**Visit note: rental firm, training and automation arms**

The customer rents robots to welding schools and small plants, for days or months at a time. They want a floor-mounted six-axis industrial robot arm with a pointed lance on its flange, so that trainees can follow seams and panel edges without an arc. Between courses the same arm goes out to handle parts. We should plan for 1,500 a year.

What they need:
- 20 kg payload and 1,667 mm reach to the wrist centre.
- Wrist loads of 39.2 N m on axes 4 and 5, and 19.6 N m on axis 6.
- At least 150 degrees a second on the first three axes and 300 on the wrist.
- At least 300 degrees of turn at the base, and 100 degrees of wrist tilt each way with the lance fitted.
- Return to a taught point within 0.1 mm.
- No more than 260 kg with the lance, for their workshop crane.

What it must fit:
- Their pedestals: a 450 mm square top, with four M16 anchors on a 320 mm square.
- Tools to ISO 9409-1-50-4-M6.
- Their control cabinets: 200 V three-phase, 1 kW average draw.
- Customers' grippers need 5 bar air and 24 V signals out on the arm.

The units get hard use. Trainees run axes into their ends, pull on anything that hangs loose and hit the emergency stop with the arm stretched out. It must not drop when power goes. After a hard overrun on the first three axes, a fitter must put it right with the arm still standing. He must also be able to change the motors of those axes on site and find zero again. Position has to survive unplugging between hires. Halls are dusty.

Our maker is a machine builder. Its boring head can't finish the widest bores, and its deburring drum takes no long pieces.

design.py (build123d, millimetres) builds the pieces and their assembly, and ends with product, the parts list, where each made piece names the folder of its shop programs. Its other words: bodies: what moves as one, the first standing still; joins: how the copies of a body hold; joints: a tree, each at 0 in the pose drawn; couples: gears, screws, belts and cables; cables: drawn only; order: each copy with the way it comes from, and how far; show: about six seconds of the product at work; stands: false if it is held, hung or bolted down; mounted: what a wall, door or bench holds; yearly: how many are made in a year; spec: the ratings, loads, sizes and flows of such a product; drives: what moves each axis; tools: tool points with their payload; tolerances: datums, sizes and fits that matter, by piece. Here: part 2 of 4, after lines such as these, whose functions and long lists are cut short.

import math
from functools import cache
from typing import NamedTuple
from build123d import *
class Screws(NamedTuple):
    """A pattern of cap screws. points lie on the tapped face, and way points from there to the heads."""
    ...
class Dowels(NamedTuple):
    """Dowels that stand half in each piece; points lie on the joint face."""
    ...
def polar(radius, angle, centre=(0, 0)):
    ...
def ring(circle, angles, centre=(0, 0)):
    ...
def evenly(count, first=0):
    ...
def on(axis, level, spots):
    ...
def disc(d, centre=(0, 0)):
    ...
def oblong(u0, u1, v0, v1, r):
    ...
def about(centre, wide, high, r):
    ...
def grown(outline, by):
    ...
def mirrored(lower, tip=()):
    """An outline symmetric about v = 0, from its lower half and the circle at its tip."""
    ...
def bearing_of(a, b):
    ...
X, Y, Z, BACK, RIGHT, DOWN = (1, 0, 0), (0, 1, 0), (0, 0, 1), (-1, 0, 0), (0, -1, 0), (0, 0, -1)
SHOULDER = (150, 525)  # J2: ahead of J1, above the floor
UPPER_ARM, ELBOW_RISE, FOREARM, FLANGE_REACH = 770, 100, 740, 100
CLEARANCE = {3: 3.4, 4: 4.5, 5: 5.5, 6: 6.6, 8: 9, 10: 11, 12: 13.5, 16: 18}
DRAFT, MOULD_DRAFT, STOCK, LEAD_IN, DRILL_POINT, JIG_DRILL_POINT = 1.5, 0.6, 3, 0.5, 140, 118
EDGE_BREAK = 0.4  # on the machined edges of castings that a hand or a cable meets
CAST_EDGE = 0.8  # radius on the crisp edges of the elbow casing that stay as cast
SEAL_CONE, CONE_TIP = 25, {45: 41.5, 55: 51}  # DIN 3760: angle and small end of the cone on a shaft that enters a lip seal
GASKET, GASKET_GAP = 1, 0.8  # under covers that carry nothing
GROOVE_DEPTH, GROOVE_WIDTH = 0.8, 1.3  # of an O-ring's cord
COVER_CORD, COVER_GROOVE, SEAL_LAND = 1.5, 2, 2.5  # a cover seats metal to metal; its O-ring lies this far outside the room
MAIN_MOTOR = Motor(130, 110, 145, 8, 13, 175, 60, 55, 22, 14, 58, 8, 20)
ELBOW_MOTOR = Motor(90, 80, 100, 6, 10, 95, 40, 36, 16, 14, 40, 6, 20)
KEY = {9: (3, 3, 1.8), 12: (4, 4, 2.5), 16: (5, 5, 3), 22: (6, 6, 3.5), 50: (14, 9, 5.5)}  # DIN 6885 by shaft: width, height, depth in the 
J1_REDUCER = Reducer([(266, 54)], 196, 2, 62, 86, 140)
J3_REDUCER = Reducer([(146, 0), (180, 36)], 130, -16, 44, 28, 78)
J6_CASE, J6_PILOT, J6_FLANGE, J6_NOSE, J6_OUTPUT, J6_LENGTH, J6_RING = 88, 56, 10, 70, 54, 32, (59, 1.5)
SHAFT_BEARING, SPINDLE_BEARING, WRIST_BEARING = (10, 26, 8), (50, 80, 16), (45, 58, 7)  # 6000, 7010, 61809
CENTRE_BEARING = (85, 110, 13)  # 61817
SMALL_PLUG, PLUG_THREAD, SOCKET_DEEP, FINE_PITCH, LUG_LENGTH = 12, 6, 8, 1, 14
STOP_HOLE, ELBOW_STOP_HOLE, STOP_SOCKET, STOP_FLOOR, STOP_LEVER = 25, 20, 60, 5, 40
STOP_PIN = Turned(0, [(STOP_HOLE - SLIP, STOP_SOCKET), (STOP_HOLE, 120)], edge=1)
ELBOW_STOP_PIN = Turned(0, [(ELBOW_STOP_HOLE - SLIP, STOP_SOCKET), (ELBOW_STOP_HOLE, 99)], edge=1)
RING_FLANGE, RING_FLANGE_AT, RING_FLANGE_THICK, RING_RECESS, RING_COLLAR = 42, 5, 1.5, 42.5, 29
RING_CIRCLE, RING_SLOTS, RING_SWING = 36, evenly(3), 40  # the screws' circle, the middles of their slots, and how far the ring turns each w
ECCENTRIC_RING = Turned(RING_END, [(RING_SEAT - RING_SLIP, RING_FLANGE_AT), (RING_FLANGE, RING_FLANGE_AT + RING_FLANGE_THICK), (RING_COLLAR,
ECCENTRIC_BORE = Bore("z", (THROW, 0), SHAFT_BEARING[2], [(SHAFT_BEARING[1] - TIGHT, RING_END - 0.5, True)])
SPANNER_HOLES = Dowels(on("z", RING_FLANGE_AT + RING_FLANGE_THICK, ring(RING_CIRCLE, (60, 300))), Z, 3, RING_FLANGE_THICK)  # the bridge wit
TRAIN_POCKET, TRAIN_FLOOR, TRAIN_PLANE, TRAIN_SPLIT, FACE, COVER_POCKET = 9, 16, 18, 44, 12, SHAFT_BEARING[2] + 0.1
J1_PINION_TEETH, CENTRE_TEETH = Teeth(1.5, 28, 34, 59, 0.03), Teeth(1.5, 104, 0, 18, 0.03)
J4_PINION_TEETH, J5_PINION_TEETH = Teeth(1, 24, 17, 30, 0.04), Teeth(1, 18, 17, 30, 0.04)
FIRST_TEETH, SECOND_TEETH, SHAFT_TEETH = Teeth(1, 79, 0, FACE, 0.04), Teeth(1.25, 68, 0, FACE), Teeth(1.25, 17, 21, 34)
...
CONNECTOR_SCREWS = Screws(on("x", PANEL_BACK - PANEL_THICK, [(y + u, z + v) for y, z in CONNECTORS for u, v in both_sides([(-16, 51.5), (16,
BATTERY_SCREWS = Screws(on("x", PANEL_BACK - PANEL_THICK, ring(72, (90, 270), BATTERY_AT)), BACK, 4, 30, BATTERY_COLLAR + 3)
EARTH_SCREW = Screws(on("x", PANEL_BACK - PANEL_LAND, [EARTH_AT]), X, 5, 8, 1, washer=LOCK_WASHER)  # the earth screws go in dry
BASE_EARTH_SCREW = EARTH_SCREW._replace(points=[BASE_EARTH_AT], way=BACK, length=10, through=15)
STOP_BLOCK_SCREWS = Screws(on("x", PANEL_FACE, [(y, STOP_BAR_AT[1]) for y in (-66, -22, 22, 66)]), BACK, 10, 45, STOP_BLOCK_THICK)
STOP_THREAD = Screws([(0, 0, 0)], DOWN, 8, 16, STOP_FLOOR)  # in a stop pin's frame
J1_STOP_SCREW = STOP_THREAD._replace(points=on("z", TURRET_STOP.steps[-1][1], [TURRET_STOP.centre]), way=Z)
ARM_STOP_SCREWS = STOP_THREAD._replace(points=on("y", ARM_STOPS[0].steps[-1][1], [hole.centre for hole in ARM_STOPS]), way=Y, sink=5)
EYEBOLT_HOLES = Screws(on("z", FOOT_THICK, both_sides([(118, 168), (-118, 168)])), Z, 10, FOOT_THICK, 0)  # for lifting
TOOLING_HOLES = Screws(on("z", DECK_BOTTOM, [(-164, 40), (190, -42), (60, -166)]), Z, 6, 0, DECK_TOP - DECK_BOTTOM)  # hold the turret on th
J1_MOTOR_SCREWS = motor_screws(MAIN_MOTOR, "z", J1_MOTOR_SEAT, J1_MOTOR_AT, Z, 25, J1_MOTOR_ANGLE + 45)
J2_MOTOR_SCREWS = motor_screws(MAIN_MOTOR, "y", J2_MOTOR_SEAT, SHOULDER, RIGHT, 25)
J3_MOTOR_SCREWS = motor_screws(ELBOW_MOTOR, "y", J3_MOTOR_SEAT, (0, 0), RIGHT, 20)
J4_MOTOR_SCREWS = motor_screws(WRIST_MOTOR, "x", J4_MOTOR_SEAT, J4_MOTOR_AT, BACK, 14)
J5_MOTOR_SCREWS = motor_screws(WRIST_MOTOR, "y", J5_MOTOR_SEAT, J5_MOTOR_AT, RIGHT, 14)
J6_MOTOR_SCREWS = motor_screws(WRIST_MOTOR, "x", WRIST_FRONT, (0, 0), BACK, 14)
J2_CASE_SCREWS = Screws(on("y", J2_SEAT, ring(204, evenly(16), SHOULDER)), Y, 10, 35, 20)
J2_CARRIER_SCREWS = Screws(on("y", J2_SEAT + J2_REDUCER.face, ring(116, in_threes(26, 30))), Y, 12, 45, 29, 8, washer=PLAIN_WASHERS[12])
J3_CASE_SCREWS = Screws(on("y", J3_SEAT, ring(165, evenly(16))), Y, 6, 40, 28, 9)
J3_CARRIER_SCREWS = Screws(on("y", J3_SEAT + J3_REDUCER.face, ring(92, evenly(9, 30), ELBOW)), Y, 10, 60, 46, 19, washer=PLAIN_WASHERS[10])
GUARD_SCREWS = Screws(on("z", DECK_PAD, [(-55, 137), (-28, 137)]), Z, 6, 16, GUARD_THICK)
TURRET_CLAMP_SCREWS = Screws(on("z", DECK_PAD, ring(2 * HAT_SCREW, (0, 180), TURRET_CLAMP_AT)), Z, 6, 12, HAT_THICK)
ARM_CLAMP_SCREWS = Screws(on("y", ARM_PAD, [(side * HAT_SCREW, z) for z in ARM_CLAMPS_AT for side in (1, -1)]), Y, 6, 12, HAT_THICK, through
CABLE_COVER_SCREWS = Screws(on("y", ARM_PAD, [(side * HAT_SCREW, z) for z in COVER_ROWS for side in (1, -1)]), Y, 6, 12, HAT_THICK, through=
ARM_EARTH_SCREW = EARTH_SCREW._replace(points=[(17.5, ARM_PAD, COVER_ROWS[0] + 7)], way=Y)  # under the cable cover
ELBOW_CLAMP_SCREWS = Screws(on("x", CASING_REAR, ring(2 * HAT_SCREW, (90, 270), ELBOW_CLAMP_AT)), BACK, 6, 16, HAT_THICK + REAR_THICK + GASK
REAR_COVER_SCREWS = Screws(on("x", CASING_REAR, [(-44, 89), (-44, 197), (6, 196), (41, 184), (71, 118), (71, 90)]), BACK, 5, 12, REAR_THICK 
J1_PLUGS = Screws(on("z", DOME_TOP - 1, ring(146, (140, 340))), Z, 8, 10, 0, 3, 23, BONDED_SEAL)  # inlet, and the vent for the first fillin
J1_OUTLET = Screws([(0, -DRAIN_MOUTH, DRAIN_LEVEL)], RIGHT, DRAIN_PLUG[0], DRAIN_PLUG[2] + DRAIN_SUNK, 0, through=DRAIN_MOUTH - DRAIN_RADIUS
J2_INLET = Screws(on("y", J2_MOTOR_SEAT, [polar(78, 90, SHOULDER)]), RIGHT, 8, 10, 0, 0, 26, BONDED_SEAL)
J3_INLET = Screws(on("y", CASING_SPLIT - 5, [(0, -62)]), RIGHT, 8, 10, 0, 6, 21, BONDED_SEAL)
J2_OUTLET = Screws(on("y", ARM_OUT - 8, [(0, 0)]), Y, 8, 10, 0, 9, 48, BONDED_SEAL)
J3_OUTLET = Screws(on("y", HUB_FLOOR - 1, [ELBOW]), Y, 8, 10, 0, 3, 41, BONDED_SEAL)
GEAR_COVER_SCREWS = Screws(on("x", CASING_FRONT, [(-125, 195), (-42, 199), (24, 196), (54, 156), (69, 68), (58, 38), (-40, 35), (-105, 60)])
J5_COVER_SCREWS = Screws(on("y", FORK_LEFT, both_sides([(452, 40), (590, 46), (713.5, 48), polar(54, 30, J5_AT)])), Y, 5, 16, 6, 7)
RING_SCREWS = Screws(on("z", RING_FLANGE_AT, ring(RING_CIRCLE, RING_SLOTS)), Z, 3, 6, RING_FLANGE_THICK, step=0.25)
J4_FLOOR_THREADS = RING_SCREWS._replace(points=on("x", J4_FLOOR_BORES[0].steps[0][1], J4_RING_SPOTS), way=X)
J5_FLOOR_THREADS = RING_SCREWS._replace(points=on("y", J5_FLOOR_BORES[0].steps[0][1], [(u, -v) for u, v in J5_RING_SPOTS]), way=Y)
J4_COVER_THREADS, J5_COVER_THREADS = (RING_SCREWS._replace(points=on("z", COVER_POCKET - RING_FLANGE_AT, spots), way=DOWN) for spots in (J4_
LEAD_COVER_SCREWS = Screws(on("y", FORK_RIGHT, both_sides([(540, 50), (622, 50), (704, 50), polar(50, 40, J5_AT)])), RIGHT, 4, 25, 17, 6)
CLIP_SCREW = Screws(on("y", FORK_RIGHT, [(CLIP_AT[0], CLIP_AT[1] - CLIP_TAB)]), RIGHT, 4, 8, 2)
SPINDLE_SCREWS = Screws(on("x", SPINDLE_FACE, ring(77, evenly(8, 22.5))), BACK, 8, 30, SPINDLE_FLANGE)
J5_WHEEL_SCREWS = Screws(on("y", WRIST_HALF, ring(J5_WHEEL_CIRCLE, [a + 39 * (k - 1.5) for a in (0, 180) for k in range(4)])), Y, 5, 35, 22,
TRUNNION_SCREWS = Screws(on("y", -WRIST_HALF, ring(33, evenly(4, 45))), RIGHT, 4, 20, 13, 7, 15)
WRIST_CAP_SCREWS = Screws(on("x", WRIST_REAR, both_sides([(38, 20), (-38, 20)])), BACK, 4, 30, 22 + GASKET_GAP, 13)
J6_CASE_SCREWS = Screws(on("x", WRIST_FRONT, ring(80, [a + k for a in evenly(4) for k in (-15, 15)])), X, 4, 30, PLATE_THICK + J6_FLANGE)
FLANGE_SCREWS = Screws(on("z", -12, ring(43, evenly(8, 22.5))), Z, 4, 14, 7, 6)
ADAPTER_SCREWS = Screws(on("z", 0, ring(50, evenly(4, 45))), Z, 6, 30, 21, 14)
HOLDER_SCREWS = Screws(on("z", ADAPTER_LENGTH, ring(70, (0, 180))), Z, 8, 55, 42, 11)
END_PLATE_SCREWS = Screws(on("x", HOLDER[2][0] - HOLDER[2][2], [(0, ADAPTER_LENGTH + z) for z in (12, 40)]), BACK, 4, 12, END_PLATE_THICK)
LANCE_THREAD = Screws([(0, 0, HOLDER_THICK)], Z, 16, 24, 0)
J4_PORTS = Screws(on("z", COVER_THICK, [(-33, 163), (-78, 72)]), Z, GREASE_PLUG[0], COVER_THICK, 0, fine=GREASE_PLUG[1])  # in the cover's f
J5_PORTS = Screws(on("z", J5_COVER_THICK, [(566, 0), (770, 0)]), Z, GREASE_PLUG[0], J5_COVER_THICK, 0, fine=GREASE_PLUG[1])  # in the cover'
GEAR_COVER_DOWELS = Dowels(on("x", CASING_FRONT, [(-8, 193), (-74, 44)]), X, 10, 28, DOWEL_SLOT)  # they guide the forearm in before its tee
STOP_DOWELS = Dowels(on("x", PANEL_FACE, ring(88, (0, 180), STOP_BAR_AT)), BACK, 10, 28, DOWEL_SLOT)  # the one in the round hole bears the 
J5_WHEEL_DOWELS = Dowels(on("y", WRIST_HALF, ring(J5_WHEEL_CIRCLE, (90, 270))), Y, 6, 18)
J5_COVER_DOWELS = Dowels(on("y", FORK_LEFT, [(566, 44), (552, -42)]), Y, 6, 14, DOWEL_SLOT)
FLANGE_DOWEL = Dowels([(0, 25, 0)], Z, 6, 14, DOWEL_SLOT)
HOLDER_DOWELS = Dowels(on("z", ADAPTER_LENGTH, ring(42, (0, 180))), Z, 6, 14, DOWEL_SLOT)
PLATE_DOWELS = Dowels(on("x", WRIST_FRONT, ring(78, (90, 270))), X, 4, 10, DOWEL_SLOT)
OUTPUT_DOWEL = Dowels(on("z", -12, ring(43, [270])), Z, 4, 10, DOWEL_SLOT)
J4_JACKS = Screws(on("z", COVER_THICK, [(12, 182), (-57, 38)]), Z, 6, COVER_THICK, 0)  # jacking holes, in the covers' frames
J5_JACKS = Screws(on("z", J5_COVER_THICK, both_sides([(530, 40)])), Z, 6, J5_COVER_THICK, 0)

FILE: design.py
SIDE_HOLES = [Screws(on("y", y, spots), Y, 6, 8, 0) for y, spots in ((CASING_SIDE, [(134, 124), (140, 46)]), (J3_ANVIL_TOP, [(68, 95)]))]  # for the user's brackets
HUB_HOLES, ARM_HOLE = Screws(on("y", ARM_OUT, ring(170, evenly(3, 90))), Y, 8, 12, 0), Screws([(52, ARM_IN, 185)], RIGHT, 8, ARM_WALL, 0)
DECK_HOLES = [Screws([(*polar(DECK[0][2], a, DECK[0]), (DECK_BOTTOM + DECK_TOP) / 2)], (*polar(1, a), 0), 10, 15, 0) for a in (250, 275)]  # for the transport bracket
ROOF_SLOPE = bearing_of(*CASING_ROOF) - math.degrees(math.acos((CASING_ROOF[0][2] - CASING_ROOF[1][2]) / math.dist(*(c[:2] for c in CASING_ROOF))))
ROOF_HOLES = Screws(on("x", CASING_REAR + 11, [polar(up, ROOF_SLOPE + 90, polar(CASING_ROOF[0][2], ROOF_SLOPE, CASING_ROOF[0])) for up in (4, 30)]),
    (0, *polar(1, ROOF_SLOPE)), 6, 6, 0)
# Zero gauge: a pair of reamed holes across each joint, parallel and in one plane when it stands at zero.
ZERO_HOLES = {piece: [Dowels([at], way, 4, 5) for at, way in spots] for piece, spots in {
    "Base": [((0, 164.5, 214), Y)],
    "Turret": [((0, DECK[4][2], 303), Y), ((SHOULDER[0] + SHOULDER_RING, 90, SHOULDER[1]), X)],
    "Upper arm": [((ARM[0][2], 148, 0), X), ((-ARM[3][2], 148, UPPER_ARM), BACK)],
    "Elbow casing": [((-CHEEK[0][2], 45, 0), BACK)],
    "Gear cover": [((0, ELBOW_RISE - (NECK + 1) / 2, 22), RIGHT)],
    "Forearm": [((NECK_START + 8, 0, -NECK / 2), DOWN), ((FOREARM, 52, -56), DOWN)],
    "Wrist housing": [((0, 24, -47.5), DOWN)],
    "J6 motor plate": [((J6_CASE / 2 + 0.5, 0, PLATE_THICK / 2), X)],
    "Tool flange": [((32, 0, -6), X)],
}.items()}


# ---- Features


def tangents(outline):
    """For each circle of an outline: where the line arrives, the arc's middle, where the line leaves, its radius and its sweep."""
    normals = []
    for a, b in zip(outline, outline[1:] + outline[:1]):
        normals.append(bearing_of(a, b) - math.degrees(math.acos((a[2] - b[2]) / math.dist(a[:2], b[:2]))))
    arcs = []
    for k, (u, v, r) in enumerate(outline):
        sweep = (normals[k] - normals[k - 1]) % 360 if r >= 0 else -((normals[k - 1] - normals[k]) % 360)
        arcs.append((*(polar(r, normals[k - 1] + sweep * f, (u, v)) for f in (0, 0.5, 1)), r, sweep))
    return arcs


def plane(axis, level):
    return {"x": Plane.YZ.offset(level), "y": Plane.XZ.offset(-level), "z": Plane.XY.offset(level)}[axis]


def along(axis):
    return Vector({"x": X, "y": Y, "z": Z}[axis])


def sketch(outline, axis="z", level=0):
    with BuildSketch(plane(axis, level)) as shape:
        if len(outline) == 1:
            with Locations(outline[0][:2]):
                Circle(outline[0][2])
        else:
            arcs = tangents(outline)
            with BuildLine():
                for k, (arrive, middle, leave, r, _) in enumerate(arcs):
                    Line(arcs[k - 1][2], arrive)
                    if r:
                        ThreePointArc(arrive, middle, leave)
            make_face()
    return shape.sketch


def prism(outline, axis, start, end, mode=Mode.ADD):
    extrude(sketch(outline, axis, start), end - start, dir=along(axis), mode=mode)


def pocket(outline, axis, start, end):
    prism(outline, axis, start, end, Mode.SUBTRACT)


def face_off(axis, level, way, outline=oblong(-900, 900, -900, 900, 0)):
    """Machines away the stock that stands beyond level."""
    pocket(outline, axis, level, level + way * 4 * STOCK)


def drafted(outline, axis, root, tip, edge=0):
    """A cast pad that narrows from root to tip, where its edge is rounded."""
    way = along(axis) * math.copysign(1, tip - root)
    with BuildPart() as pad:
        prism(outline, axis, root, tip)
        draft([f for f in pad.faces() if abs(f.normal_at().dot(way)) < 0.5], Plane(along(axis) * root, z_dir=way), DRAFT)
        if edge:
            fillet(edges_at(pad, axis, tip), edge)
    return pad.part


def blended(body, radius, *bosses):
    """Bosses on a body, with a fillet where they meet it."""
    with BuildPart() as boss:
        add(bosses)
    with BuildPart() as both:
        add(body)
        add(boss.part)
        fillet(both.edges(Select.NEW), radius)
    return both.part


def edges_at(builder, axis, level):
    return [e for e in builder.edges() if all(abs((e @ t).dot(along(axis)) - level) < 1e-3 for t in (0, 0.3, 0.6))]


def break_outlines(builder, axis, *levels):
    """Breaks the edges round the faces at these levels."""
    chamfer([e for level in levels for e in edges_at(builder, axis, level) if not e.is_closed], EDGE_BREAK)


def break_rim(outline, axis, level, within):
    """Breaks a face's outline as far as the chamfer mill can follow it; the face looks against the axis."""
    with BuildPart(mode=Mode.PRIVATE) as kept:
        prism(outline, axis, level, level + STOCK)
        chamfer(edges_at(kept, axis, level), EDGE_BREAK)
    with BuildPart(mode=Mode.PRIVATE) as chip:
        prism(within, axis, level, level + EDGE_BREAK)
        add(kept.part, mode=Mode.SUBTRACT)
    add(chip.part, mode=Mode.SUBTRACT)


def break_sill(x, z):
    """Breaks the edge of the ledge under a rear face."""
    pocket([(x - 1, z - 1 - EDGE_BREAK, 0), (x + 1 + EDGE_BREAK, z + 1, 0), (x - 1, z + 1, 0)], "y", -150, 150)


def break_round(d, points, way, boss=False):
    """Breaks the mouths of holes, or the rim of a boss, on a face that looks that way."""
    air, past = 2 if boss else -2, EDGE_BREAK + 0.5
    for at in points:
        spin([(d - air * past, 0.5), (d + air / 2, 0.5), (d + air / 2, -past)], pointing(at, way), Mode.SUBTRACT)


def countersunk(*patterns):
    """Breaks the mouths of tapped holes that stay open."""
    for s in patterns:
        break_round(s.d, s.points, s.way)


def spin(points, place=Location(), mode=Mode.ADD):
    """Revolves a closed run of (diameter, z) about the z axis of place."""
    with BuildSketch(Plane(place * Plane.XZ.location)) as half:
        Polygon(*[(d / 2, z) for d, z in points], align=None)
    revolve(half.sketch, Axis(place), mode=mode)


def sleeve(bore, outside, start, end, mode=Mode.ADD):
    spin([(bore, start), (outside, start), (outside, end), (bore, end)], mode=mode)


def pointing(point, way):
    return Plane(point, z_dir=way).location


def contour(piece, inside=False):
    """(diameter, z) along a turned piece, with a lead-in at every outer corner."""
    steps, sign, edge = piece.inside if inside else piece.outside, 1 if inside else -1, piece.edge

    def lead_in(d, z, way):
        if not inside and piece.cone[1:] == (z,):
            return [piece.cone, (d, z + way * (d - piece.cone[0]) / 2 / math.tan(math.radians(SEAL_CONE)))]
        size = max(edge, piece.mouth) if inside and z == steps[-1][1] else edge
        return [(d + 2 * sign * size, z), (d, z + way * size)]

    points, z = [], piece.start
    for k, (d, end) in enumerate(steps):
        before, after = (not 0 <= n < len(steps) or sign * (steps[n][0] - d) > 2 * edge for n in (k - 1, k + 1))
        points += lead_in(d, z, 1) if before else [(d, z)]
        points += lead_in(d, end, -1)[::-1] if after else [(d, end)]
        z = end
    return points


def turn(piece):
    spin(contour(piece) + (contour(piece, True) or [(0, piece.start), (0, piece.outside[-1][1])])[::-1])


def bore(*bores):
    for axis, centre, mouth, steps in bores:
        points, z = [(0, 0)], 0
        for d, end, seat in steps:
            points += [(d + 2 * LEAD_IN, z), (d, z + LEAD_IN)] if seat else [(d, z)]
            z = abs(end - mouth)
            points.append((d, z))
        spin([*points, (0, z)], pointing(on(axis, mouth, [centre])[0], along(axis) * (steps[0][1] - mouth)), Mode.SUBTRACT)


def holes(pattern, points, seat):
    """One revolved hole at each point of a pattern; seat is where the piece lies in the pattern's frame."""
    with BuildPart(mode=Mode.PRIVATE) as hole:
        spin(points)
    with Locations(*[seat.inverse() * pointing(p, pattern.way) for p in pattern.points]):
        add(hole.part, mode=Mode.SUBTRACT)


def drill_tip(d, point=DRILL_POINT):
    return d / 2 / math.tan(math.radians(point / 2))


def tapped(*patterns, seat=Location(), point=DRILL_POINT):
    for s in patterns:
        core = tap_drill(s)
        holes(s, [(0, 0), (s.d, 0), (s.d, -s.thread), (core, -s.thread), (core, -s.drilled), (0, -s.drilled - drill_tip(core, point))], seat)


def tap_drill(s):
    return round(s.d - s.pitch, 1)


def spot_faced(s, d, floor, height, seat=Location()):
    holes(s, [(0, floor), (d, floor), (d, floor + height), (0, floor + height)], seat)


def cleared(*patterns, seat=Location()):
    for s in patterns:
        spot_faced(s, CLEARANCE[s.d], -0.5, s.grip + 1, seat)
        if s.sink:
            spot_faced(s, s.counterbore, s.grip, s.sink, seat)


def grease_ports(*patterns):
    tapped(*patterns)
    for s in patterns:
        if s.sink:
            spot_faced(s, s.counterbore, 0, s.sink)


def earth_land(seat):
    with BuildSketch(Plane(seat)) as land:
        with Locations((0, LUG_LENGTH / 2)):
            SlotCenterToCenter(LUG_LENGTH, EARTH_LAND, rotation=90)
    extrude(land.sketch, 2 * STOCK, mode=Mode.SUBTRACT)


def slot_seat(dowels, seat):
    """The middle of the last dowel's slot on the joint face: x along it, z into the piece. A lone dowel stands beside a pilot on the z axis."""
    *others, last = dowels.points
    centre = others[0] if others else (0, 0, last[2])
    return seat.inverse() * Plane(last, x_dir=Vector(last) - Vector(centre), z_dir=dowels.way).location


def reamed(dowels, side, seat=Location()):
    """Blind dowel holes on one side (1 or -1) of the joint face."""
    deep, pilot = dowels.length / 2 + 0.5, dowels.d - 0.2
    if dowels.slot and side > 0:
        with BuildSketch(Plane(slot_seat(dowels, seat))) as slot:
            SlotCenterToCenter(2 * dowels.slot, dowels.d)
        extrude(slot.sketch, deep, mode=Mode.SUBTRACT)
        dowels = dowels._replace(points=dowels.points[:-1])
    if dowels.points:
        holes(dowels, [(d, side * z) for d, z in [(0, 0), (dowels.d, 0), (dowels.d, deep), (pilot, deep), (pilot, deep + 1), (0, deep + 1 + drill_tip(pilot))]], seat)


def zero_holes(piece):
    for hole in ZERO_HOLES[piece]:
        spot_faced(hole, hole.d, -hole.length, hole.length)


def hob(teeth):
    """Cuts involute gaps, 20 degrees, with a tooth on +x."""
    m, count = teeth.module, teeth.count
    pitch = m * count / 2
    base, root, beyond = pitch * math.cos(math.radians(20)), pitch - 1.25 * m, pitch + 1.1 * m
    involute = lambda r: math.tan(math.acos(base / r)) - math.acos(base / r)
    half_gap = lambda r: math.degrees((math.pi * m / 2 + teeth.backlash) / (2 * pitch) + involute(max(r, base)) - involute(pitch))
    low = max(base, root)
    with BuildSketch(mode=Mode.PRIVATE) as gap:
        with BuildLine():
            for side in (1, -1):
                Spline(*[polar(r, side * half_gap(r)) for r in (low + (beyond - low) * f for f in (0, 0.15, 0.4, 0.7, 1))])
                if root < base:
                    Line(polar(root, side * half_gap(root)), polar(base, side * half_gap(base)))
            for r in (root, beyond):
                Line(polar(r, half_gap(r)), polar(r, -half_gap(r))) if r == root else Polyline(polar(r, half_gap(r)), (r + m, 0), polar(r, -half_gap(r)))
        make_face()
    with BuildSketch(Plane.XY.offset(teeth.start), mode=Mode.PRIVATE) as gaps:
        with PolarLocations(0, count, 180 / count):
            add(gap.sketch)
    extrude(gaps.sketch, teeth.end - teeth.start, dir=Z, mode=Mode.SUBTRACT)


def keyway_top(shaft):
    _, high, deep = KEY[shaft]
    return shaft / 2 + high - deep + 0.3


def keyway(shaft, start, end):
    pocket(oblong(0, keyway_top(shaft), -KEY[shaft][0] / 2, KEY[shaft][0] / 2, 0), "z", start, end)


def key_shape(shaft, middle, length, mode=Mode.ADD):
    """A round-ended key, or its seat, on the +x side of a shaft along z."""
    wide, high, deep = KEY[shaft]
    with BuildSketch(Plane.YZ.offset(shaft / 2 - deep)) as slot:
        with Locations((0, middle)):
            SlotOverall(length, wide, rotation=90)
    extrude(slot.sketch, high, mode=mode)


def ring_groove(size, level, way):
    middle, cord = size[0] + size[1], size[1]
    sleeve(middle - GROOVE_WIDTH * cord, middle + GROOVE_WIDTH * cord, level, level + way * GROOVE_DEPTH * cord, Mode.SUBTRACT)


def cover_groove(path):
    """The O-ring's groove in a cover's joint face, z = 0."""
    with BuildPart(mode=Mode.PRIVATE) as groove:
        prism(grown(path, COVER_GROOVE / 2), "z", 0, GROOVE_DEPTH * COVER_CORD)
        pocket(grown(path, -COVER_GROOVE / 2), "z", 0, COVER_CORD)
    add(groove.part, mode=Mode.SUBTRACT)


# ---- Where pieces lie in their links

TO_X, TO_Y, TO_RIGHT, FLIP = Plane.YZ.location, Rot(-90, 0, 0), Rot(90, 0, 0), Rot(180, 0, 0)
J1_REDUCER_SEAT = Pos(0, 0, TURRET_SEAT) * FLIP * Rot(0, 0, 30)
J2_CASE_SEAT = Pos(SHOULDER[0], J2_SEAT, SHOULDER[1]) * TO_Y
J2_CARRIER_SEAT = Pos(0, J2_SEAT, 0) * TO_Y * Rot(0, 0, -30)
J3_CASE_SEAT = Pos(0, J3_SEAT, 0) * TO_Y
J3_CARRIER_SEAT = Pos(0, J3_SEAT, UPPER_ARM) * TO_Y * Rot(0, 0, -30)
TUBE_SEAT, CENTRE_GEAR_SEAT = Pos(0, 0, BASE_SEAT), Pos(0, 0, CENTRE_GEAR_AT)
PANEL_SEAT = Pos(PANEL_BACK - PANEL_THICK, 0, 0) * TO_X
PANEL_LUG_SEAT = Pos(*EARTH_AT, PANEL_THICK - PANEL_LAND)
BASE_LUG_SEAT = Pos(*BASE_EARTH_AT) * TO_X * FLIP
STOP_BLOCK_SEAT = Pos(PANEL_FACE - STOP_BLOCK_THICK, 0, 0) * TO_X
GEAR_COVER_SEAT = Pos(CASING_FRONT, 0, 0) * TO_X
REAR_COVER_SEAT = Pos(CASING_REAR - GASKET_GAP - REAR_THICK, 0, 0) * TO_X
J5_COVER_SEAT = Pos(0, FORK_LEFT, 0) * TO_Y
LEAD_COVER_SEAT = Pos(0, FORK_RIGHT, 0) * TO_RIGHT
CLIP_SEAT = LEAD_COVER_SEAT * Pos(*CLIP_AT)
J5_WHEEL_SEAT = Pos(0, J5_MOTOR_SEAT + TRAIN_PLANE, 0) * TO_Y
TRUNNION_SEAT = Pos(0, -WRIST_HALF, 0) * TO_RIGHT
CAP_SEAT = Pos(WRIST_REAR - GASKET_GAP, 0, 0) * TO_X * FLIP
PLATE_SEAT = Pos(WRIST_FRONT, 0, 0) * TO_X
J6_CASE_SEAT = PLATE_SEAT * Pos(0, 0, PLATE_THICK)
J6_OUTPUT_SEAT = Pos(0, 0, WRIST_FRONT + PLATE_THICK - FLANGE_REACH)
HOLDER_SEAT = Pos(0, 0, ADAPTER_LENGTH)
END_PLATE_SEAT = Pos(END_PLATE_SCREWS.points[0][0] - END_PLATE_THICK, 0, ADAPTER_LENGTH) * TO_X


# ---- Castings: the room that the core leaves, the casting with its stock, and the machined piece


def grip_shelf():
    with BuildPart() as shelf:
        for tip in SHELF_FACES:
            add(drafted(SHELF, "z", sum(SHELF_FACES) / 2, tip, 3))
        pocket(disc(GRIP_BORE.steps[0][0] - 2 * STOCK), "z", *SHELF_FACES)
    return shelf.part


@cache
def base_room():
    with BuildPart() as room:
        add(drafted(disc(2 * (DRUM[2][2] - DRUM_WALL)), "z", -STOCK, DRUM_CEILING, 10))
        prism(PANEL_WINDOW, "x", PANEL_FACE - 20, -120)
        add(drafted(DRAIN_RIB, "z", DRUM_CEILING + 1, DRAIN_RIB_END, 6), mode=Mode.SUBTRACT)
        add(drafted(EARTH_WEB, "z", DRUM_CEILING + 1, EARTH_WEB_END, 2), mode=Mode.SUBTRACT)
        add(grip_shelf(), mode=Mode.SUBTRACT)
        fillet(room.edges(Select.NEW), 4)
        prism(disc(48), "z", DRUM_CEILING - 1, BASE_BORE.mouth + STOCK)
    return room.part


@cache
def base_skin():
    with BuildPart() as skin:
        add(drafted(FOOT, "z", -STOCK, FOOT_THICK, 4))
        add(drafted(DRUM, "z", FOOT_THICK - 1, DRUM_TOP, 9))
        fillet(skin.edges(Select.NEW), 8)
        add(drafted(disc(BASE_BOSS), "z", DRUM_TOP - 1, BASE_BORE.mouth + STOCK))
        fillet(skin.edges(Select.NEW), 5)
    return skin.part

def make_base():
    with BuildPart() as base:
        add(base_skin())
        add(base_room(), mode=Mode.SUBTRACT)
        face_off("z", 0, -1)
        face_off("z", BASE_BORE.mouth, 1)
        break_outlines(base, "z", 0)
        break_round(DRUM_MOUTH, [(0, 0, 0)], DOWN)
        break_round(BASE_RIM, [(0, 0, BASE_BORE.mouth)], Z, boss=True)
        face_off("x", PANEL_FACE, -1, oblong(-150, 150, PANEL_SILL, BASE_SEAT, 0))
        break_sill(PANEL_SILL_EDGE, PANEL_SILL)
        bore(BASE_BORE, GRIP_BORE)
        cleared(ANCHORS, J1_CARRIER_SCREWS)
        break_round(ANCHORS.counterbore, [(x, y, FOOT_THICK) for x, y, _ in ANCHORS.points], Z)
        break_round(CLEARANCE[ANCHORS.d], [(x, y, ANCHORS.grip) for x, y, _ in ANCHORS.points], Z)
        break_round(CLEARANCE[ANCHORS.d], ANCHORS.points, DOWN)
        earth_land(BASE_LUG_SEAT)
        tapped(TUBE_SCREWS, PANEL_SCREWS, EYEBOLT_HOLES, STOP_BLOCK_SCREWS, BASE_EARTH_SCREW)
        countersunk(EYEBOLT_HOLES)
        break_round(EYEBOLT_HOLES.d, [(x, y, 0) for x, y, _ in EYEBOLT_HOLES.points], DOWN)
        tapped(J1_OUTLET, point=JIG_DRILL_POINT)
        pocket(disc(DRAIN, (0, -DRAIN_RADIUS)), "z", BASE_SEAT, DRAIN_LEVEL + 1)
        reamed(STOP_DOWELS, -1)
        zero_holes("Base")
    return base.part


@cache
def turret_room():
    """The J1 grease bath: room for the reducer's planets, the centre gear and the pinion."""
    with BuildPart() as room:
        add(drafted(disc(J1_REDUCER.case[0][0] - 2 * STOCK), "z", DECK_BOTTOM - STOCK, TURRET_SEAT - STOCK))
        add(drafted(disc(202), "z", DECK_BOTTOM, TURRET_SEAT + 9, 3))
        add(drafted(disc(172), "z", DECK_BOTTOM, DOME_CEILING, 6))
        add(drafted(disc(MAIN_MOTOR.spigot - 2 * STOCK, J1_MOTOR_AT), "z", J1_MOTOR_SEAT + STOCK, TURRET_SEAT + 14, 6))
        add(drafted(disc(CENTRE_BEARING[0] + 2 * STOCK), "z", DOME_CEILING + 1, TUBE_BORE.mouth), mode=Mode.SUBTRACT)
        prism(disc(52), "z", TUBE_BORE.mouth - 1, J1_MOTOR_SEAT + STOCK)
    return room.part


@cache
def turret_skin():
    with BuildPart() as skin:
        deck = drafted(DECK, "z", DECK_BOTTOM - STOCK, DECK_TOP, 4)
        dome = drafted(DOME, "z", DECK_TOP - 8, DOME_TOP, 5)
        add(blended(deck, 6, dome, drafted(WALL, "y", WALL_SPLIT, WALL_FACE, 3), drafted(WALL, "y", WALL_SPLIT, WALL_SPLIT - 6)))
        add(drafted(disc(2 * SHOULDER_RING, SHOULDER), "y", WALL_SPLIT, J2_RIM, 10))
        for side in (1, -1):
            add(drafted(GUSSET, "x", GUSSET_AT, GUSSET_AT + side * GUSSET_THICK / 2, 4))
        add(drafted(STOP_BOSS, "z", DECK_TOP - 5, STOP_BOSS_TOP + STOCK, 5))
        for outline in J2_ANVILS:
            for tip in (WALL_SPLIT - 10, ARM_IN - STOP_LEVER):
                add(drafted(outline, "y", WALL_SPLIT, tip))
        add(drafted(J1_MOTOR_PAD, "z", DOME_TOP - 6, J1_MOTOR_SEAT + STOCK))
        for outline in TURRET_PADS:
            add(drafted(outline, "z", DECK_TOP - 5, DECK_PAD + STOCK))
        # The J2 motor's recess and the reducer's room
        add(drafted(disc(J2_RECESS, SHOULDER), "y", J2_RIM - 1, J2_MOTOR_SEAT - STOCK, 6), mode=Mode.SUBTRACT)
        for d, floor in [*((d - 2 * STOCK, y + STOCK) for d, y, _ in J2_BORE.steps[:2]), (174, J2_ROOM), (MAIN_MOTOR.spigot - 4, J2_RIM)]:
            add(drafted(disc(d, SHOULDER), "y", WALL_FACE + 1, floor, 2), mode=Mode.SUBTRACT)
    return skin.part


def make_turret():
    with BuildPart() as turret:
        add(turret_skin())
        add(turret_room(), mode=Mode.SUBTRACT)
        face_off("z", DECK_BOTTOM, -1)
        face_off("z", J1_MOTOR_SEAT, 1, grown(J1_MOTOR_PAD, 1))
        for outline in TURRET_PADS:
            face_off("z", DECK_PAD, 1, grown(outline, 1))
        break_outlines(turret, "z", DECK_BOTTOM, DECK_PAD, J1_MOTOR_SEAT)
        spigot, cast = contour(CENTRE_SPIGOT)[:2] + CENTRE_SPIGOT.outside, CENTRE_BEARING[0] + 3 * STOCK
        spin([(0, TUBE_BORE.mouth), (0, CENTRE_BEARING_AT), *spigot, (cast, spigot[-1][1]), (cast, TUBE_BORE.mouth)], mode=Mode.SUBTRACT)
        bore(TURRET_BORE, TUBE_BORE, J1_MOTOR_BORE, J2_BORE, J2_MOTOR_BORE, J2_MOTOR_FACE, TURRET_STOP)
        break_round(TURRET_STOP.steps[0][0], on("z", DECK_BOTTOM, [TURRET_STOP.centre]), DOWN)
        for d, level, way in ((J2_BORE.steps[0][0], WALL_FACE, Y), (J2_MOTOR_FACE.steps[0][0], J2_MOTOR_SEAT - STOCK, RIGHT), (J2_RECESS, J2_RIM, RIGHT)):
            break_round(d, on("y", level, [SHOULDER]), way)
        pocket(STOP_FLAT, "y", *STOP_FLAT_SPAN)
        cleared(TOOLING_HOLES, J1_STOP_SCREW)
        tapped(J1_CASE_SCREWS, J1_MOTOR_SCREWS, J2_MOTOR_SCREWS, J2_CASE_SCREWS, GUARD_SCREWS, TURRET_CLAMP_SCREWS, *DECK_HOLES)
        break_round(CLEARANCE[TOOLING_HOLES.d], TOOLING_HOLES.points, DOWN)
        break_round(CLEARANCE[TOOLING_HOLES.d], [(x, y, DECK_TOP) for x, y, _ in TOOLING_HOLES.points], Z)
        grease_ports(J1_PLUGS, J2_INLET)
        zero_holes("Turret")
    return turret.part


@cache
def upper_arm_room():
    with BuildPart() as room:
        for tip in (ARM_IN + ARM_WALL, ARM_OUT - ARM_WALL):
            add(drafted(ARM_ROOM, "y", ARM_SPLIT, tip, ARM_EDGE - ARM_WALL))
        for stop, side in zip(ARM_STOPS, (-1, 1)):
            pocket(about([u + 18 * side for u in stop.centre], 84, 84, 22), "y", ARM_IN, ARM_OUT)
        for at in CORE_HOLES:
            add(drafted(disc(CORE_HOLE, at), "y", ARM_SPLIT - 10, ARM_IN - 30))
    return room.part


@cache
def upper_arm_skin():
    with BuildPart() as skin:
        for tip in (ARM_IN, ARM_OUT):
            add(drafted(ARM, "y", ARM_SPLIT, tip, ARM_EDGE))
        for outline in ARM_PADS:
            add(drafted(outline, "y", ARM_OUT - 3, ARM_PAD + STOCK))
            fillet(skin.edges(Select.NEW), 2)
        for outline in (*HUB_POCKETS, disc(ELBOW_DISH, ELBOW)):
            add(drafted(outline, "y", ARM_OUT + 1, HUB_FLOOR, 4), mode=Mode.SUBTRACT)
            fillet(skin.edges(Select.NEW), 3)
        for d, floor, _ in SHOULDER_BORE.steps:
            add(drafted(disc(d - 2 * STOCK), "y", ARM_IN - 1, floor - STOCK, 3), mode=Mode.SUBTRACT)
        for hub in (SHOULDER_BORE, ELBOW_BORE):
            add(drafted(disc(HUB_RELIEF[0], hub.centre), "y", ARM_IN - 1, hub.steps[-1][1] + HUB_RELIEF[1], 3), mode=Mode.SUBTRACT)
    return skin.part


def make_upper_arm():
    with BuildPart() as arm:
        add(upper_arm_skin())
        add(upper_arm_room(), mode=Mode.SUBTRACT)
        face_off("y", ARM_PAD, 1)
        break_outlines(arm, "y", ARM_PAD)
        sockets = (SHOULDER_BORE, ELBOW_BORE, *ARM_STOPS)
        bore(*sockets)
        cleared(J2_CARRIER_SCREWS, J3_CARRIER_SCREWS, ARM_STOP_SCREWS)
        for hole in sockets:
            break_round(hole.steps[0][0], on("y", ARM_IN, [hole.centre]), RIGHT)
        break_round(CORE_MOUTH, on("y", ARM_IN, CORE_HOLES), RIGHT)
        break_round(J3_CARRIER_SCREWS.counterbore, [(x, ARM_OUT, z) for x, _, z in J3_CARRIER_SCREWS.points], Y)
        tapped(ARM_CLAMP_SCREWS, CABLE_COVER_SCREWS, ARM_EARTH_SCREW, HUB_HOLES, ARM_HOLE)
        countersunk(HUB_HOLES, ARM_HOLE)
        grease_ports(J2_OUTLET, J3_OUTLET)
        break_round(J2_OUTLET.counterbore, [(0, ARM_OUT, 0)], Y)
        zero_holes("Upper arm")
    return arm.part


@cache
def elbow_casing_room():
    """The cable room, the spindle's bore and the J4 gear room."""
    with BuildPart() as room:
        prism(CASING_ROOM, "x", CASING_REAR + 20, WING_BACK)
        fillet(edges_at(room, "x", CASING_REAR + 20), 4)
        prism(CHEEK_ROOM, "y", CASING_SPLIT + 8, CASING_SIDE - 10)
        pocket(disc(184), "y", CASING_SPLIT, J3_SEAT)
        pocket(disc(SEAL_BOSS, J4_AT), "x", SEAL_BOSS_AT, WING_BACK)
        prism(REAR_WINDOW, "x", CASING_REAR - STOCK, 0)
        prism(disc(50, J4_AT), "x", SEAL_BOSS_AT - 2, CASING_FRONT)
        prism(disc(NUT_ROOM, J4_AT), "x", SPINDLE_BORE.mouth - 1, CASING_FRONT)
        add(drafted(grown(J4_ROOM, 0.5), "x", CASING_FRONT + STOCK, J4_MOTOR_SEAT + TRAIN_FLOOR, 3))
    return room.part


@cache
def elbow_casing_skin():
    with BuildPart() as skin:
        prism(GEAR_CASE, "x", WING_BACK, CASING_FRONT + STOCK)
        fillet(edges_at(skin, "x", WING_BACK), CAST_EDGE)
        prism(CASING_BOX, "x", CASING_REAR - STOCK, WING_BACK + STOCK)
        add(drafted(CHEEK, "y", CASING_SPLIT, CASING_SIDE, CAST_EDGE))
        add(drafted(CHEEK, "y", CASING_SPLIT, CASING_SPLIT - 6, 4))
        add(drafted(disc(J3_BOSS), "y", CASING_SIDE - 4, J3_SEAT + STOCK))
        add(drafted(J3_MOTOR_PAD, "y", CASING_SPLIT, J3_MOTOR_SEAT - STOCK))
        add(drafted(J3_ANVIL, "y", CASING_SIDE - 4, J3_ANVIL_TOP, 2))
        prism(oblong(-137, J4_MOTOR_PAD[0] - 2, *J4_MOTOR_PAD[1:], 5), "x", J4_MOTOR_SEAT - 2, WING_BACK)
        # The J3 reducer's room
        add(drafted(disc(J3_REDUCER.case[0][0] - 2 * STOCK), "y", J3_SEAT + STOCK + 1, CASING_SPLIT + 12, 3), mode=Mode.SUBTRACT)
        for side in (1, -1):
            add(drafted(disc(ELBOW_MOTOR.spigot - 4), "y", CASING_SPLIT + 20 * side, CASING_SPLIT), mode=Mode.SUBTRACT)
    return skin.part


def make_elbow_casing():
    with BuildPart() as casing:
        add(elbow_casing_skin())
        add(elbow_casing_room(), mode=Mode.SUBTRACT)
        face_off("x", CASING_FRONT, 1)
        face_off("x", CASING_REAR, -1, oblong(-150, 150, CASING_SILL, 250, 0))
        face_off("y", J3_SEAT, 1, disc(J3_BOSS + 4))
        break_round(J3_RIM, [(0, J3_SEAT, 0)], Y, boss=True)
        face_off("y", J3_MOTOR_SEAT, -1, oblong(-60, 60, -60, ELBOW_MOTOR.side / 2 + 2, 0))
        face_off("x", J4_MOTOR_SEAT, -1, oblong(-150, J4_MOTOR_PAD[0], J4_MOTOR_PAD[1] - 1, J4_MOTOR_PAD[2] + 1, 0))
        break_rim(CASING_BOX, "x", CASING_REAR, oblong(-150, 150, REAR_BREAK_END, 250, 0))
        break_sill(CASING_REAR - STOCK, CASING_SILL)
        break_rim(J3_MOTOR_RIM, "y", J3_MOTOR_SEAT, oblong(-60, 60, -60, J3_BREAK_END, 0))
        bore(J3_BORE, J3_MOTOR_BORE, SPINDLE_BORE, GROMMET_BORE, J4_MOTOR_PILOT, *J4_FLOOR_BORES)
        tapped(J3_CASE_SCREWS, J3_MOTOR_SCREWS, J4_MOTOR_SCREWS, GEAR_COVER_SCREWS, REAR_COVER_SCREWS, ELBOW_CLAMP_SCREWS, J4_FLOOR_THREADS, ROOF_HOLES, *SIDE_HOLES)
        countersunk(ROOF_HOLES, *SIDE_HOLES)
        reamed(GEAR_COVER_DOWELS, -1)
        grease_ports(J3_INLET)
        zero_holes("Elbow casing")
    return casing.part


@cache
def gear_cover_skin():
    with BuildPart() as skin:
        add(drafted(GEAR_CASE, "z", -2, COVER_THICK, 5))
        add(drafted(disc(NECK + 1, J4_AT), "z", COVER_THICK - 1, COVER_HUB))
        fillet(skin.edges(Select.NEW), 4)
        add(drafted(disc(NOSE, J4_AT), "z", COVER_HUB - 1, COVER_NOSE + 2))
        fillet(skin.edges(Select.NEW), 2)
        for mouth, seat, waist in ((-3, SPINDLE_BEARING[2] - 3, NOSE_WAIST[1] - 3), (COVER_NOSE + 3, BEARING_SPAN + 3, NOSE_WAIST[1] + 3)):
            add(drafted(disc(NOSE_WAIST[0] - 4, J4_AT), "z", mouth, waist, 3), mode=Mode.SUBTRACT)
            add(drafted(disc(SPINDLE_BEARING[1] - 4, J4_AT), "z", mouth, seat, 2), mode=Mode.SUBTRACT)
    return skin.part


def make_gear_cover():
    with BuildPart() as cover:
        add(gear_cover_skin())
        face_off("z", 0, -1)
        face_off("z", COVER_NOSE, 1)
        bore(*NOSE_BORES, *J4_COVER_BORES)
        cleared(GEAR_COVER_SCREWS, seat=GEAR_COVER_SEAT)
        reamed(GEAR_COVER_DOWELS, 1, GEAR_COVER_SEAT)
        tapped(J4_PORTS, J4_JACKS, J4_COVER_THREADS)
        cover_groove(J4_SEAL)
        zero_holes("Gear cover")
    return cover.part


def neck_section(row, wall=0):
    """A rounded section across forearm or wrist; top and bottom fall away from the parting by the draft."""
    x, half, right, left, *radii = row
    lean, half = math.radians(DRAFT), half - wall
    corners = []
    for side, end, r in zip((-1, 1), (right, left), radii):
        r = max(r - wall, 14) if wall else r
        y = end - side * (wall + r)
        corners.append((y, -(half - abs(y) * math.tan(lean) - r / math.cos(lean)), r))
    return sketch(mirrored([corners[0], (0, -half, 0), corners[1]]), "x", x)


@cache
def forearm_room():
    """The cable way through the neck, and the J5 motor's room."""
    with BuildPart() as room:
        loft([neck_section(row, NECK_WALL) for row in [(SPINDLE_FACE + NECK_FLANGE, *NECK_ROWS[4][1:]), *NECK_ROWS[5::2], (536, *NECK_ROWS[-1][1:])]])
        prism(disc(54), "x", NECK_ROWS[0][0], SPINDLE_FACE + NECK_FLANGE + 6)
        prism(disc(NECK_BORE.steps[1][0] - 4), "x", NECK_ROWS[0][0], SPINDLE_FACE - STOCK)
        add(drafted(grown(MOTOR_WINDOW, 1), "y", FORK_RIGHT - STOCK, J5_MOTOR_SEAT - 2, 3))
        pocket(LEAD_WEB, "x", *LEAD_WEB_FACES)
        prism(disc(GROMMET_BORE.steps[1][0], LEAD_GRIP), "x", *LEAD_WEB_FACES)
        for x, _, z in J5_COVER_SCREWS.points[:2]:
            add(drafted(about((x, z + math.copysign(8, z)), 18, 34, 8), "y", FORK_LEFT, FORK_LEFT - 20, 3), mode=Mode.SUBTRACT)
    return room.part


@cache
def fork_gap():
    with BuildPart() as gap:
        prism(oblong(CROTCH, FOREARM + 90, -FORK_GAP, FORK_GAP, 6), "z", -FORK_HALF - 20, FORK_HALF + 20)
    return gap.part


@cache
def forearm_skin():
    with BuildPart() as skin:
        for tip, nose in zip(NECK_ROWS[-1][2:4], (J5_AT, GEAR_NOSE)):
            add(drafted([(FORK_START - 10, 0, FORK_HALF), (*nose, FORK_HALF)], "y", 0, tip, NECK_ROWS[-1][4]))
        split(bisect_by=plane("x", FORK_START))
        loft([neck_section(row) for row in NECK_ROWS])
        add(drafted(J5_ROOM, "y", FORK_LEFT + STOCK + 1, J5_MOTOR_SEAT + TRAIN_FLOOR, 3), mode=Mode.SUBTRACT)
    return skin.part

def make_forearm():
    with BuildPart() as forearm:
        add(forearm_skin())
        add(forearm_room(), mode=Mode.SUBTRACT)
        add(fork_gap(), mode=Mode.SUBTRACT)
        face_off("x", NECK_START, -1)
        face_off("y", FORK_LEFT, 1)
        face_off("y", FORK_RIGHT, -1)
        face_off("y", J5_MOTOR_SEAT, -1, J5_MOTOR_FACE)
        bore(NECK_BORE, LEFT_BORE, RIGHT_BORE, *J5_FLOOR_BORES)
        break_outlines(forearm, "x", NECK_START)
        break_round(NECK_BORE.steps[0][0], [(NECK_START, 0, 0)], BACK)
        tapped(SPINDLE_SCREWS, J5_MOTOR_SCREWS, J5_COVER_SCREWS, LEAD_COVER_SCREWS, CLIP_SCREW, J5_FLOOR_THREADS)
        reamed(J5_COVER_DOWELS, -1)
        zero_holes("Forearm")
    return forearm.part


@cache
def wrist_gear_cover_skin():
    return drafted(J5_COVER, "z", -2, J5_COVER_THICK, 8)


def make_wrist_gear_cover():
    with BuildPart() as cover:
        add(wrist_gear_cover_skin())
        face_off("z", 0, -1)
        break_outlines(cover, "z", 0)
        bore(*J5_COVER_BORES)
        cleared(J5_COVER_SCREWS, seat=J5_COVER_SEAT)
        break_round(J5_COVER_SCREWS.counterbore, [(x, z, J5_COVER_THICK) for x, _, z in J5_COVER_SCREWS.points], Z)
        reamed(J5_COVER_DOWELS, 1, J5_COVER_SEAT)
        tapped(J5_PORTS, J5_JACKS, J5_COVER_THREADS)
        countersunk(J5_PORTS, J5_JACKS)
        cover_groove(J5_SEAL)
    return cover.part


@cache
def lead_cover_skin():
    with BuildPart() as skin:
        add(drafted(LEAD_COVER, "z", -2, LEAD_COVER_THICK, 11))
        add(drafted(LEAD_ROOM, "z", -3, LEAD_COVER_THICK - LEAD_COVER_WALL, 5), mode=Mode.SUBTRACT)
    return skin.part


def make_lead_cover():
    with BuildPart() as cover:
        add(lead_cover_skin())
        face_off("z", 0, -1)
        cleared(LEAD_COVER_SCREWS, seat=LEAD_COVER_SEAT)
        cover_groove(LEAD_SEAL)
    return cover.part


@cache
def wrist_housing_room():
    with BuildPart() as room:
        prism(WRIST_ROOM, "x", WRIST_REAR - 2, WRIST_FRONT + 2)
        prism(LEAD_CHANNEL, "x", WRIST_REAR - 2, 0)
    return room.part


@cache
def wrist_housing_skin():
    with BuildPart() as skin:
        loft([neck_section(row) for row in WRIST_ROWS])
    return skin.part


def make_wrist_housing():
    with BuildPart() as housing:
        add(wrist_housing_skin())
        add(wrist_housing_room(), mode=Mode.SUBTRACT)
        face_off("x", WRIST_FRONT, 1)
        face_off("x", WRIST_REAR, -1)
        for side in (1, -1):
            face_off("y", side * WRIST_HALF, side)
        bore(*WRIST_BORES)
        tapped(J5_WHEEL_SCREWS, TRUNNION_SCREWS, WRIST_CAP_SCREWS, J6_CASE_SCREWS)
        reamed(PLATE_DOWELS, -1)
        reamed(J5_WHEEL_DOWELS, -1)
        zero_holes("Wrist housing")
    return housing.part


@cache
def wrist_cap_skin():
    with BuildPart() as skin:
        add(drafted(CAP, "z", -2, WRIST_CAP, 12))
        add(drafted(CAP_ROOM, "z", -3, WRIST_CAP - 5, 6), mode=Mode.SUBTRACT)
    return skin.part


def make_wrist_cap():
    with BuildPart() as cap:
        add(wrist_cap_skin())
        face_off("z", 0, -1)
        cleared(WRIST_CAP_SCREWS, seat=CAP_SEAT)
    return cap.part


# ---- Gears, shafts and other turned or milled pieces


def make_cable_tube():
    with BuildPart() as tube:
        turn(CABLE_TUBE)
        sleeve(TUBE_GROOVE[0], TUBE_GROOVE[0] + 4, *TUBE_GROOVE[1:], Mode.SUBTRACT)
        cleared(TUBE_SCREWS, seat=TUBE_SEAT)
        with PolarLocations(DRAIN_RADIUS, len(TUBE_SCREWS.points)):
            Hole(DRAIN / 2)
    return tube.part


def make_centre_gear():
    with BuildPart() as gear:
        turn(CENTRE_GEAR)
        cleared(CENTRE_GEAR_SCREWS, seat=CENTRE_GEAR_SEAT)
        hob(CENTRE_TEETH)
    return gear.part


def keyed_gear(blank, teeth):
    with BuildPart() as gear:
        turn(blank)
        keyway(blank.inside[0][0], blank.start, teeth.end)
        hob(teeth)
    return gear.part


def make_j1_pinion():
    return keyed_gear(J1_PINION, J1_PINION_TEETH)


def make_first_wheel():
    return keyed_gear(FIRST_WHEEL, FIRST_TEETH)


def make_second_wheel():
    return keyed_gear(SECOND_WHEEL, SECOND_TEETH)


def make_j4_wheel():
    return keyed_gear(J4_WHEEL, J4_TEETH)


def make_j4_pinion():
    return keyed_gear(J4_PINION, J4_PINION_TEETH)


def make_j5_pinion():
    return keyed_gear(J5_PINION, J5_PINION_TEETH)


def make_countershaft():
    with BuildPart() as shaft:
        turn(COUNTERSHAFT)
        key_shape(WHEEL_SEAT, *SHAFT_KEY, Mode.SUBTRACT)
        hob(SHAFT_TEETH)
    return shaft.part


def make_j5_wheel():
    with BuildPart() as wheel:
        turn(J5_WHEEL)
        cleared(J5_WHEEL_SCREWS, seat=J5_WHEEL_SEAT)
        reamed(J5_WHEEL_DOWELS, 1, J5_WHEEL_SEAT)
        hob(J5_TEETH)
    return wheel.part


def make_spindle():
    with BuildPart() as spindle:
        turn(SPINDLE)
        key_shape(SPINDLE_BEARING[0], *SPINDLE_KEY, Mode.SUBTRACT)
        cleared(SPINDLE_SCREWS, seat=TO_X)
    return spindle.part


def make_spindle_spacer():
    with BuildPart() as spacer:
        turn(SPACER)
    return spacer.part


def make_bearing_spacer():
    with BuildPart() as spacer:
        turn(BEARING_SPACER)
    return spacer.part


def make_stop_pin():
    with BuildPart() as pin:
        turn(STOP_PIN)
        tapped(STOP_THREAD)
    return pin.part


def make_elbow_stop_pin():
    with BuildPart() as pin:
        turn(ELBOW_STOP_PIN)
        tapped(STOP_THREAD)
    return pin.part


def make_stop_block():
    with BuildPart() as block:
        prism(STOP_BLOCK, "z", 0, STOP_BLOCK_THICK)
        cleared(STOP_BLOCK_SCREWS, seat=STOP_BLOCK_SEAT)
        reamed(STOP_DOWELS, 1, STOP_BLOCK_SEAT)
    return block.part


def make_eccentric_ring():
    with BuildPart() as eccentric:
        turn(ECCENTRIC_RING)
        bore(ECCENTRIC_BORE)
        with BuildSketch(Plane.XY.offset(RING_FLANGE_AT)):
            for middle in RING_SLOTS:
                with BuildLine(mode=Mode.PRIVATE):
                    arc = CenterArc((0, 0), RING_CIRCLE / 2, middle - RING_SWING, 2 * RING_SWING)
                SlotArc(arc, CLEARANCE[RING_SCREWS.d])
        extrude(amount=RING_FLANGE_THICK, dir=Z, mode=Mode.SUBTRACT)
        with Locations(*SPANNER_HOLES.points):
            Hole(SPANNER_HOLES.d / 2, SPANNER_HOLES.length)
    return eccentric.part


def make_spindle_liner():
    with BuildPart() as liner:
        (d, seat), (head, top), taper = LINER_SEAT, LINER_HEAD, 2 * math.tan(math.radians(MOULD_DRAFT))
        spin([(d - taper * (LINER_LENGTH - seat), -LINER_LENGTH), (d, -seat), (d, 0), (head, 0), (head, top), (LINER_BORE, top),
            (LINER_BORE - taper * (LINER_LENGTH + top), -LINER_LENGTH)])
        for end, radius in zip((top, -LINER_LENGTH, 0), (*LINER_MOUTHS, LINER_ROOT)):
            fillet(min(edges_at(liner, "z", end), key=lambda edge: edge.radius), radius)
    return liner.part


def make_lead_bush():
    with BuildPart() as bush:
        turn(LEAD_BUSH)
        with BuildSketch(Plane.XY.offset(LEAD_SLOT_FLOOR)):
            with BuildLine(mode=Mode.PRIVATE):
                arc = CenterArc(LEAD_SLOT[:2], LEAD_SLOT[2], 0, 180)
            SlotArc(arc, 2 * FLAT_LEAD)
        extrude(amount=LEAD_BUSH.outside[-1][1], dir=Z, mode=Mode.SUBTRACT)
    return bush.part


def make_trunnion():
    with BuildPart() as trunnion:
        turn(TRUNNION)
        cleared(TRUNNION_SCREWS, seat=TRUNNION_SEAT)
    return trunnion.part


def make_j6_motor_plate():
    with BuildPart() as plate:
        turn(MOTOR_PLATE)
        cleared(J6_CASE_SCREWS, seat=PLATE_SEAT)
        tapped(J6_MOTOR_SCREWS, seat=PLATE_SEAT)
        reamed(PLATE_DOWELS, 1, PLATE_SEAT)
        cover_groove(PLATE_SEAL)
        zero_holes("J6 motor plate")
    return plate.part


def make_tool_flange():
    with BuildPart() as flange:
        turn(TOOL_FLANGE)
        cleared(FLANGE_SCREWS)
        tapped(ADAPTER_SCREWS)
        reamed(FLANGE_DOWEL, -1)
        reamed(OUTPUT_DOWEL, 1)
        zero_holes("Tool flange")
    return flange.part


def make_tool_adapter():
    with BuildPart() as adapter:
        turn(TOOL_ADAPTER)
        cleared(ADAPTER_SCREWS)
        tapped(HOLDER_SCREWS)
        reamed(FLANGE_DOWEL, 1)
        reamed(HOLDER_DOWELS, -1)
    return adapter.part


def make_tool_holder():
    with BuildPart() as holder:
        prism(HOLDER, "z", 0, HOLDER_THICK)
        chamfer(edges_at(holder, "z", 0) + edges_at(holder, "z", HOLDER_THICK), HOLDER_EDGE)
        cleared(HOLDER_SCREWS, seat=HOLDER_SEAT)
        tapped(END_PLATE_SCREWS, seat=HOLDER_SEAT)
        tapped(LANCE_THREAD)
        reamed(HOLDER_DOWELS, 1, HOLDER_SEAT)
    return holder.part


def lance_contour():
    return [*contour(LANCE)[:-2], LANCE_SHANK, (LANCE_TIP[0], LANCE_TIP[1] - 4), (1, LANCE_TIP[1])]


def make_lance():
    with BuildPart() as lance:
        spin([(0, LANCE.start), *lance_contour(), (0, LANCE_TIP[1])])
        for side in (1, -1):
            pocket(about((side * LANCE_FLATS, 0), LANCE_FLATS, LANCE_COLLAR[0], 0), "z", 0, LANCE_COLLAR[1])
    return lance.part


# ---- Sheet metal


def hat(size, rows):
    """A hat section along y on z = 0, with a screw hole in each brim at each of rows."""
    half, high, t = size[0] / 2, size[1], HAT_THICK
    foot, shoulder = half + 2 * t, half - t
    under = [(-HAT_BRIM, 0, 0), (-foot, 2 * t, 2 * t), (-shoulder, high - t, -t), (shoulder, high - t, -t), (foot, 2 * t, 2 * t), (HAT_BRIM, 0, 0)]
    over = [(HAT_BRIM, t, 0), (foot, 2 * t, -t), (shoulder, high - t, 2 * t), (-shoulder, high - t, 2 * t), (-foot, 2 * t, -t), (-HAT_BRIM, t, 0)]
    with BuildPart() as piece:
        prism(under + over, "y", -size[2] / 2, size[2] / 2)
        with Locations(*[(side * HAT_SCREW, y, t) for y in rows for side in (1, -1)]):
            Hole(CLEARANCE[6] / 2, t)
    return piece.part


def make_hose_clamp():
    return hat(CLAMP, [0])


def make_cable_cover():
    return hat(CABLE_COVER, [z - (COVER_FROM + COVER_TO) / 2 for z in COVER_ROWS])


def make_cable_guard():
    t, r, front, back, rear, sill = GUARD_THICK, GUARD_BEND, GUARD[0][0], GUARD[-1][0], GUARD[3][0], GUARD[0][1]
    knee, corner, toe, tail = (GUARD_Y + t + r, DECK_PAD + t + r), (rear - t, GUARD_Y - r), GUARD_Y + GUARD_FOOT, GUARD_Y - GUARD_RETURN
    with BuildPart() as guard:
        prism(GUARD, "y", GUARD_Y, GUARD_Y + t)
        prism([(*knee, r + t), (toe, DECK_PAD, 0), (toe, DECK_PAD + t, 0), (*knee, -r), (GUARD_Y + t, sill, 0), (GUARD_Y, sill, 0)], "x", back, front)
        prism([(rear, GUARD_Y, 0), (rear, GUARD_Y + t, 0), (*corner, r + t), (corner[0] - r - t, tail, 0), (corner[0] - r, tail, 0), (*corner, -r)], "z", GUARD[4][1], GUARD[3][1])
        pocket(GUARD_WINDOW, "y", GUARD_Y, GUARD_Y + t)
        cleared(GUARD_SCREWS)
    return guard.part


def make_connector_panel():
    with BuildPart() as panel:
        prism(PANEL, "z", 0, PANEL_THICK)
        for window in PANEL_CUTS:
            pocket(window, "z", 0, PANEL_THICK)
        earth_land(PANEL_LUG_SEAT)
        cleared(PANEL_SCREWS, seat=PANEL_SEAT)
        tapped(CONNECTOR_SCREWS, BATTERY_SCREWS, EARTH_SCREW, seat=PANEL_SEAT)
    return panel.part


def make_rear_cover():
    with BuildPart() as cover:
        prism(REAR_COVER, "z", 0, REAR_THICK)
        (start, end, root, reach), t = REAR_HOOD, REAR_THICK
        prism([(root - 1, 0, 0), (root, -t, -t), (root + t, -reach, 0), (root + 2 * t, -reach, 0), (root, -t, 2 * t), (root - 1, t, 0)], "x", start, end)
        prism([(end, -t, 0), (end, -reach, 0), (HOOD_TIP, -reach, 0)], "y", root + t, root + 2 * t)
        for window in REAR_CUTS:
            pocket(window, "z", 0, REAR_THICK)
        cleared(REAR_COVER_SCREWS, ELBOW_CLAMP_SCREWS, seat=REAR_COVER_SEAT)
    return cover.part


def make_end_plate():
    with BuildPart() as plate:
        prism(END_PLATE, "z", 0, END_PLATE_THICK)
        cleared(END_PLATE_SCREWS, seat=END_PLATE_SEAT)
    return plate.part


def gasket(outline, room, seat, *screws):
    with BuildPart() as sheet:
        prism(grown(outline, -0.5), "z", 0, GASKET)
        pocket(grown(room, 0.5), "z", 0, GASKET)
        for pattern in screws:
            spot_faced(pattern, CLEARANCE[pattern.d], -1, 6, seat)
    return sheet.part


def make_rear_gasket():
    return gasket(REAR_SEAL, REAR_WINDOW, REAR_COVER_SEAT, REAR_COVER_SCREWS, ELBOW_CLAMP_SCREWS)


def make_cap_gasket():
    return gasket(CAP, CAP_ROOM, CAP_SEAT, WRIST_CAP_SCREWS)


def make_panel_gasket():
    return gasket(PANEL, PANEL_WINDOW, PANEL_SEAT * Pos(0, 0, PANEL_THICK), PANEL_SCREWS)
